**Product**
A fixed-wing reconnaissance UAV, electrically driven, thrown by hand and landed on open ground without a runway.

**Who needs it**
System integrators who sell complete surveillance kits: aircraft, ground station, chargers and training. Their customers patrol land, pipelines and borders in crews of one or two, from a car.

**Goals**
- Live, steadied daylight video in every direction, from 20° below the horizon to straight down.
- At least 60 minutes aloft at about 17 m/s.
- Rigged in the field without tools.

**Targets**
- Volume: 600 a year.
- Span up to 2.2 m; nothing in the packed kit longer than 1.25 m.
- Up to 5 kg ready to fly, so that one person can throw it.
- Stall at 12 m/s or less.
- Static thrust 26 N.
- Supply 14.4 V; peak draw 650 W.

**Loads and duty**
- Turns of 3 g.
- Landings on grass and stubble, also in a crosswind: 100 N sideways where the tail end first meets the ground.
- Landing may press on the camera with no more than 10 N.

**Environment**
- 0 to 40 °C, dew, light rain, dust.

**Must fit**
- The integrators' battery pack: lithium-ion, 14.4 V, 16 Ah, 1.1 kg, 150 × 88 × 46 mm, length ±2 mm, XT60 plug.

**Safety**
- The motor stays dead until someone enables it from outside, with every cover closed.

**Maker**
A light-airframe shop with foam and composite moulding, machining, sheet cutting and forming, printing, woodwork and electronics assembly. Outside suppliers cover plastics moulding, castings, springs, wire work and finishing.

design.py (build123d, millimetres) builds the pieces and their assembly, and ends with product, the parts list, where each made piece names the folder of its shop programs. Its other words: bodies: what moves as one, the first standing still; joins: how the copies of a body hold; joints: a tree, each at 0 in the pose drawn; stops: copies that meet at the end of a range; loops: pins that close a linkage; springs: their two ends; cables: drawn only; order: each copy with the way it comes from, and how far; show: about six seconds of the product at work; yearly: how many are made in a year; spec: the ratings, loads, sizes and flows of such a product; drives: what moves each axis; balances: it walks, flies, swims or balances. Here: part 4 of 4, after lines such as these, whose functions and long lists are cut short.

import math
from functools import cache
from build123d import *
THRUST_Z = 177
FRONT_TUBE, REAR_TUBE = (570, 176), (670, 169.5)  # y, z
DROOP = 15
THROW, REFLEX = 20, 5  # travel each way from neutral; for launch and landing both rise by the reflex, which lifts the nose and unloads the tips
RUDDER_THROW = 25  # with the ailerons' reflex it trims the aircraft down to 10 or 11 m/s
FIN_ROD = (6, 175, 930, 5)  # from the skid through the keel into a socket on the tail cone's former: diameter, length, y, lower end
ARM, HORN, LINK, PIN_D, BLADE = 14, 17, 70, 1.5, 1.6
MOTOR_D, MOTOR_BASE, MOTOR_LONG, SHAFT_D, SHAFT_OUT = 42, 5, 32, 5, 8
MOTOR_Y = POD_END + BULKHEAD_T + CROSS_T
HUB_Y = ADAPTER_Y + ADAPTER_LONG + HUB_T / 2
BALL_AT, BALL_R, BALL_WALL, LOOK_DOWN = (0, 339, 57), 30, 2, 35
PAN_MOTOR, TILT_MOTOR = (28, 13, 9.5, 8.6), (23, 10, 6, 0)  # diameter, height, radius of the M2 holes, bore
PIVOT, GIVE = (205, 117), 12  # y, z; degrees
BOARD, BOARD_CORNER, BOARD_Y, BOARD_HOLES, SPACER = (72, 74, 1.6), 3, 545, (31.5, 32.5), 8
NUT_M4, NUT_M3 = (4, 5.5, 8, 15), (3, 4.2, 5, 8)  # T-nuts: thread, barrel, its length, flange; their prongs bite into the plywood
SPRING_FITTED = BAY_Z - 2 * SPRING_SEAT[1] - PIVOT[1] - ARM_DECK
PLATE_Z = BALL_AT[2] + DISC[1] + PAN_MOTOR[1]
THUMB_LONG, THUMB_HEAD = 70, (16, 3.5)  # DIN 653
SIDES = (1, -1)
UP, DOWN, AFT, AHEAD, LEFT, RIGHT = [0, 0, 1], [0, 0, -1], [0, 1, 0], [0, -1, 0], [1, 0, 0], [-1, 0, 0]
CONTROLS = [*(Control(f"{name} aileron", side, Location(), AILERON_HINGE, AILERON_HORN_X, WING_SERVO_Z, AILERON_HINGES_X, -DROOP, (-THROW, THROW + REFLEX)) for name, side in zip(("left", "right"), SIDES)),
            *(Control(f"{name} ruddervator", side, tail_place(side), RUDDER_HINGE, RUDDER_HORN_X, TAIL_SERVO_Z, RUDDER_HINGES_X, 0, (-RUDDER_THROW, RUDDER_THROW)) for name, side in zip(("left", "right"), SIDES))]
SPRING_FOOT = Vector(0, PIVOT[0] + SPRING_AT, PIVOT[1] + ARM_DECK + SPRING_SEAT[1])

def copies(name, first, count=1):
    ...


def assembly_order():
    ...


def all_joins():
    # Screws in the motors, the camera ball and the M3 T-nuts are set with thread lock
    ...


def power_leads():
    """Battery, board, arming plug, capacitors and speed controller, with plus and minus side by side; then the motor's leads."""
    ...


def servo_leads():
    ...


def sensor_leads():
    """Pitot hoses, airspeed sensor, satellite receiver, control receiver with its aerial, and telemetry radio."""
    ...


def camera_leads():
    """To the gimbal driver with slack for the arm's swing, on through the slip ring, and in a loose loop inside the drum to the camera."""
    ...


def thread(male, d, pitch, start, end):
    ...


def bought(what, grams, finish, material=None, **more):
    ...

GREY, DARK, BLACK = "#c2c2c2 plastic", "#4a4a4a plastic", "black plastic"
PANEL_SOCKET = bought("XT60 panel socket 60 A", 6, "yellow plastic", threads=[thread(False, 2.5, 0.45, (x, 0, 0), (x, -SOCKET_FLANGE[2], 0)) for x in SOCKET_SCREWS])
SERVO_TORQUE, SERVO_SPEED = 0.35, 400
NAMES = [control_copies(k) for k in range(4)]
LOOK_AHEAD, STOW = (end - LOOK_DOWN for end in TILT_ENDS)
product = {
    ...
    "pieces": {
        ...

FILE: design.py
        "Lead sleeve": bought("slit silicone sleeve 8 x 7 x 10", 0.1, "black rubber", "silicone"),
        "Lens window": bought("coated glass window 15.8 x 1", 0.5, "clear", "glass"),
        "Gimbal driver": bought("two-axis gimbal controller board with gyro input and video pass-through, conformal coated, 12 V 1.5 A", 5, "blue plastic"),
        "Flight controller": bought("flight controller with inertial sensors and barometer, conformal coated, 5 V 2 W, servo rail 10 A on JST VH, six JST GH ports, holes 30.5", 16, "blue plastic"),
        "Speed controller": bought("brushless speed controller 60 A, 14.4 V, with low-voltage cut, heat sink, and a brake that parks the propeller level", 45, "red paint"),
        "Capacitor bank": bought("in-line capacitor bank for speed controllers, 60 A, 3 x 330 uF 35 V low-ESR polymer, 13 A ripple", 10, BLACK),
        "Cable tie": bought("releasable nylon cable tie 3.6 x 140", 0.6, BLACK, "PA6", flexible=True),
        "GPS receiver": bought("satellite receiver with compass and patch antenna, 5 V 0.3 W", 16, "beige plastic"),
        "Telemetry radio": bought("telemetry radio with antenna, 5 V 1 W", 20, BLACK),
        "Receiver": bought("radio control receiver, 5 V 0.3 W", 4, BLACK),
        "Video transmitter": bought("video transmitter with heat sink, fan and antenna, 12 V 5 W, holes 30.5", 28, "black paint"),
        "Airspeed sensor": bought("differential pressure sensor board, I2C, 5 V 0.02 W", 4, "green plastic"),
        "Aerial": bought("whip aerial with coaxial lead", 1, BLACK),
        "Battery": bought("lithium-ion battery pack 4S4P 21700, 14.4 V 16 Ah, 60 A, with protection board, fuse and thermistor", 1100, "blue plastic"),
        "Battery socket": PANEL_SOCKET, "Arming socket": PANEL_SOCKET,
        "Battery plug": bought("XT60 plug 60 A", 4, "yellow plastic"), "Arming plug": bought("XT60 arming plug 60 A with wire loop", 6, "red plastic"),
        "Battery strap": bought("hook-and-loop strap 20 x 400 with buckle", 7, "black fabric", "fabric", flexible=True),
        "Servo plug": bought("servo plug, three pins at 2.54", 0.4, BLACK),
        "Signal plug 4": bought("JST GH plug, four poles 1 A", 0.1, "white plastic"), "Signal plug 6": bought("JST GH plug, six poles 1 A", 0.15, "white plastic"),
        "Rail plug": bought("JST VH plug, two poles 10 A", 0.8, "white plastic"),
        "Root plug": bought("spring-pin plug, three poles 5 A, flanged", 1, BLACK), "Root socket": bought("contact-pad socket, three poles 5 A, flanged", 1, BLACK),
        "Damping ball": bought("hollow silicone damping ball 11, 0.5 N/mm", 0.5, "blue rubber", "silicone"),
        "Hose nipple": bought("brass hose nipple for 2 bore", 0.9, "brass", "brass C360"),
        "Spacer": bought("nylon hexagon spacer M3 x 8", 0.2, BLACK, "PA6", threads=[thread(False, 3, 0.5, (0, 0, 0), (0, 0, SPACER))]),
        "Wing screw": bought("nylon thumb screw M4 x 70", 2, "white plastic", "PA6", threads=[thread(True, 4, 0.7, (0, 0, 0), (0, 0, -THUMB_LONG))]),
        "T-nut M4": bought("T-nut M4 x 8", 2, "zinc steel", threads=[thread(False, 4, 0.7, (0, 0, -1), (0, 0, NUT_M4[2]))]),
        "T-nut M3": bought("T-nut M3", 0.6, "zinc steel", threads=[thread(False, 3, 0.5, (0, 0, -1), (0, 0, NUT_M3[2]))]),
        "Clevis pin": bought("push-in clevis pin 1.5 x 5", 0.07, "steel", "steel C45"),
        "Magnet": {"bought": "MAGNET 8x3"}, "Insert": {"bought": "INSERT M3x4"}, "Lock nut": {"bought": "ISO4032 M2"},
        "Button screw": {"bought": "ISO7380 M3x6"}, "Mount screw": {"bought": "ISO7380 M3x8"}, "Pan motor screw": {"bought": "ISO7045 M2x6"}, "Tilt motor screw": {"bought": "ISO7045 M2x5"},
        "Tapping screw": {"bought": "TAPPING 2.2x9.5"}, "Socket screw": {"bought": "ISO7045 M2.5x6"}, "Dowel": {"bought": "ISO2338 3x8"}, "Prop screw": {"bought": "ISO7380 M3x30"},
    },
    "bodies": {
        "airframe": ["Left fuselage-1"],
        **{c.name: [n["surface"], n["horn"], *n["tongues"]] for c, n in zip(CONTROLS, NAMES)},
        **{f"{c.name} arm": [n["arm"]] for c, n in zip(CONTROLS, NAMES)},
        **{f"{c.name} rod": [n["rod"], *n["clevises"], *n["pins"], *n["nuts"]] for c, n in zip(CONTROLS, NAMES)},
        "propeller": ["Motor rotor-1", "Prop adapter-1", "Propeller-1", "Prop washer-1", *copies("Prop screw", 1, 2)],
        "camera arm": ["Arm deck-1", *copies("Arm rail", 1, 2), "Spring seat-2", *copies("Damping ball", 1, 4), "Gimbal plate-1",
                       "Gimbal driver-1", "Pan stator-1", "Slip ring housing-1", *copies("Pan motor screw", 5, 4)],
        "pan": ["Pan rotor-1", "Slip ring rotor-1", "Yoke-1", "Yoke cheek-1", "Tilt stator-1", "Bearing outer ring-1",
                *copies("Pan motor screw", 1, 4), *copies("Tilt motor screw", 5, 4), *copies("Tapping screw", 3, 2), *copies("Dowel", 3, 2)],
        "tilt": ["Tilt rotor-1", "Drum motor half-1", "Drum bearing half-1", "Trunnion-1", "Lead sleeve-1", "Camera-1", "Camera gyro-1", "Lens window-1", "Bearing inner ring-1",
                 *copies("Dowel", 1, 2), *copies("Tilt motor screw", 1, 4), *copies("Tapping screw", 1, 2)],
    },
    "joins": all_joins(),
    "joints": [
        *({"name": c.name, "type": "hinge", "on": "airframe", "moves": c.name, "at": list(c.hinge.position), "axis": c.axis, "range": c.range} for c in CONTROLS),
        *({"name": f"{c.name} servo", "type": "hinge", "on": "airframe", "moves": f"{c.name} arm", "at": list(c.shaft.position), "axis": c.axis} for c in CONTROLS),
        *({"name": f"{c.name} rod", "type": "hinge", "on": f"{c.name} arm", "moves": f"{c.name} rod", "at": list(c.clevises[0].position), "axis": c.axis} for c in CONTROLS),
        {"name": "propeller", "type": "hinge", "on": "airframe", "moves": "propeller", "at": [0, MOTOR_Y + MOTOR_LONG / 2, THRUST_Z], "axis": AHEAD},
        {"name": "camera give", "type": "hinge", "on": "airframe", "moves": "camera arm", "at": [0, *PIVOT], "axis": LEFT, "range": [0, GIVE]},
        {"name": "camera pan", "type": "hinge", "on": "camera arm", "moves": "pan", "at": [0, BALL_AT[1], PLATE_Z - PAN_MOTOR[1] / 2], "axis": UP},
        # For landing the lens turns aft and up into the belly, where the ground's drag holds it against its stop
        {"name": "camera tilt", "type": "hinge", "on": "pan", "moves": "tilt", "at": list(BALL_AT), "axis": LEFT, "range": [LOOK_AHEAD, STOW]},
    ],
    "stops": [{"joint": "camera give", "at": 0, "between": ["Arm rail-1", "Hanger rod-2"]}, {"joint": "camera give", "at": GIVE, "between": ["Arm rail-1", "Battery floor-1"]},
              *({"joint": "camera tilt", "at": end, "between": ["Drum bearing half-1", "Yoke cheek-1"]} for end in (LOOK_AHEAD, STOW))],
    "springs": [{"copy": "Camera spring-1", "from": ["camera arm", list(SPRING_FOOT)], "to": ["airframe", list(SPRING_FOOT + (0, 0, SPRING_FITTED))]}],
    "loops": [{"between": [f"{c.name} rod", c.name], "at": list(c.clevises[1].position), "axis": c.axis} for c in CONTROLS],
    "drives": [
        *({"joint": c.name, "by": [n["case"], n["arm"]], "rated": 0.25, "peak": round(SERVO_TORQUE * HORN / ARM, 2), "speed": round(SERVO_SPEED * ARM / HORN), "brake": False} for c, n in zip(CONTROLS, NAMES)),
        {"joint": "propeller", "by": ["Motor stator-1", "Motor rotor-1"], "rated": 0.5, "peak": 0.65, "speed": 45000, "brake": False},
        {"joint": "camera pan", "by": ["Pan stator-1", "Pan rotor-1"], "rated": 0.02, "peak": 0.03, "speed": 180, "brake": False},
        {"joint": "camera tilt", "by": ["Tilt stator-1", "Tilt rotor-1"], "rated": 0.01, "peak": 0.015, "speed": 180, "brake": False},
    ],

    # Rails: 14.4 V 45 A from the battery through the XT60 pair, the power board's shunt, the arming plug and the capacitor bank to the speed controller (12 AWG, 0.4 m, paired),
    #   and by three such leads to the motor; a fourth lead brings the motor's index signal, by which the blades are parked level for landing.
    #   Stop: the arming plug stands outside, under the left wing, goes in last before the launch, and cuts the motor when pulled. The fifth header plug is the throttle, which the
    #   pilot's switch cuts in flight; the battery plug isolates everything.
    #   5 V 8 A servo rail from the board's first converter by an 18 AWG pair with 10 A plugs to the controller's VH socket, and from its header to the four servos (the ailerons'
    #   through the spring pins at the roots); all four stalled take 6 A.
    #   5 V 2 A from the second converter to the flight controller, with the current and voltage signals and the payload's enable line; satellite receiver, control receiver,
    #   telemetry radio, airspeed sensor and gimbal driver each have a port of their own.
    #   12 V 1.5 A from the third, which is off until the controller enables it, to the gimbal driver, which drives the pan motor and, through the slip ring, the tilt motor,
    #   reads their encoders and the camera's gyro, feeds the camera, and passes supply and video on to the video transmitter and its fan.
    "cables": [*power_leads(), *servo_leads(), *sensor_leads(), *camera_leads()],
    "order": assembly_order(),
    "show": [
        {"move": {"left aileron": DROOP, "right aileron": DROOP, "propeller": 360}, "seconds": 0.6},
        {"move": {"left aileron": DROOP + THROW, "right aileron": DROOP - THROW, "left ruddervator": RUDDER_THROW, "right ruddervator": RUDDER_THROW, "propeller": 1440,
                  "camera pan": 120, "camera tilt": LOOK_AHEAD + 2}, "seconds": 1.3, "steady": True},
        {"move": {"left aileron": DROOP - THROW, "right aileron": DROOP + THROW, "left ruddervator": -RUDDER_THROW, "right ruddervator": RUDDER_THROW, "propeller": 2880,
                  "camera pan": -90, "camera tilt": 20}, "seconds": 1.6, "steady": True},
        {"move": {"left aileron": DROOP + REFLEX, "right aileron": DROOP + REFLEX, "left ruddervator": RUDDER_THROW, "right ruddervator": RUDDER_THROW, "propeller": 3600,
                  "camera pan": 0, "camera tilt": STOW}, "seconds": 1.4},
        {"move": {"camera give": GIVE}, "seconds": 0.4},
        {"move": {"left aileron": 0, "right aileron": 0, "left ruddervator": 0, "right ruddervator": 0, "camera give": 0, "camera tilt": 0}, "seconds": 1.2},
    ],
    # Loads: each wing's lift in a 3 g turn, the propeller's static thrust, and the fin's skid biting in a crosswind landing.
    "spec": {"grams": 3500, "size": [2000, 1101, None], "volts": 14.4, "watts": 650,
             "loads": [*({"on": wing, "newtons": 58, "way": UP, "at": [side * 480, FRONT_TUBE[0], 194]} for wing, side in zip(("Left wing-1", "Right wing-1"), SIDES)),
                       {"on": "Propeller-1", "newtons": 26, "way": AHEAD, "at": [0, HUB_Y, THRUST_Z]},
                       {"on": "Fin skid-1", "newtons": 100, "way": LEFT, "at": [0, FIN_ROD[2], FIN_ROD[3]]}]},
}
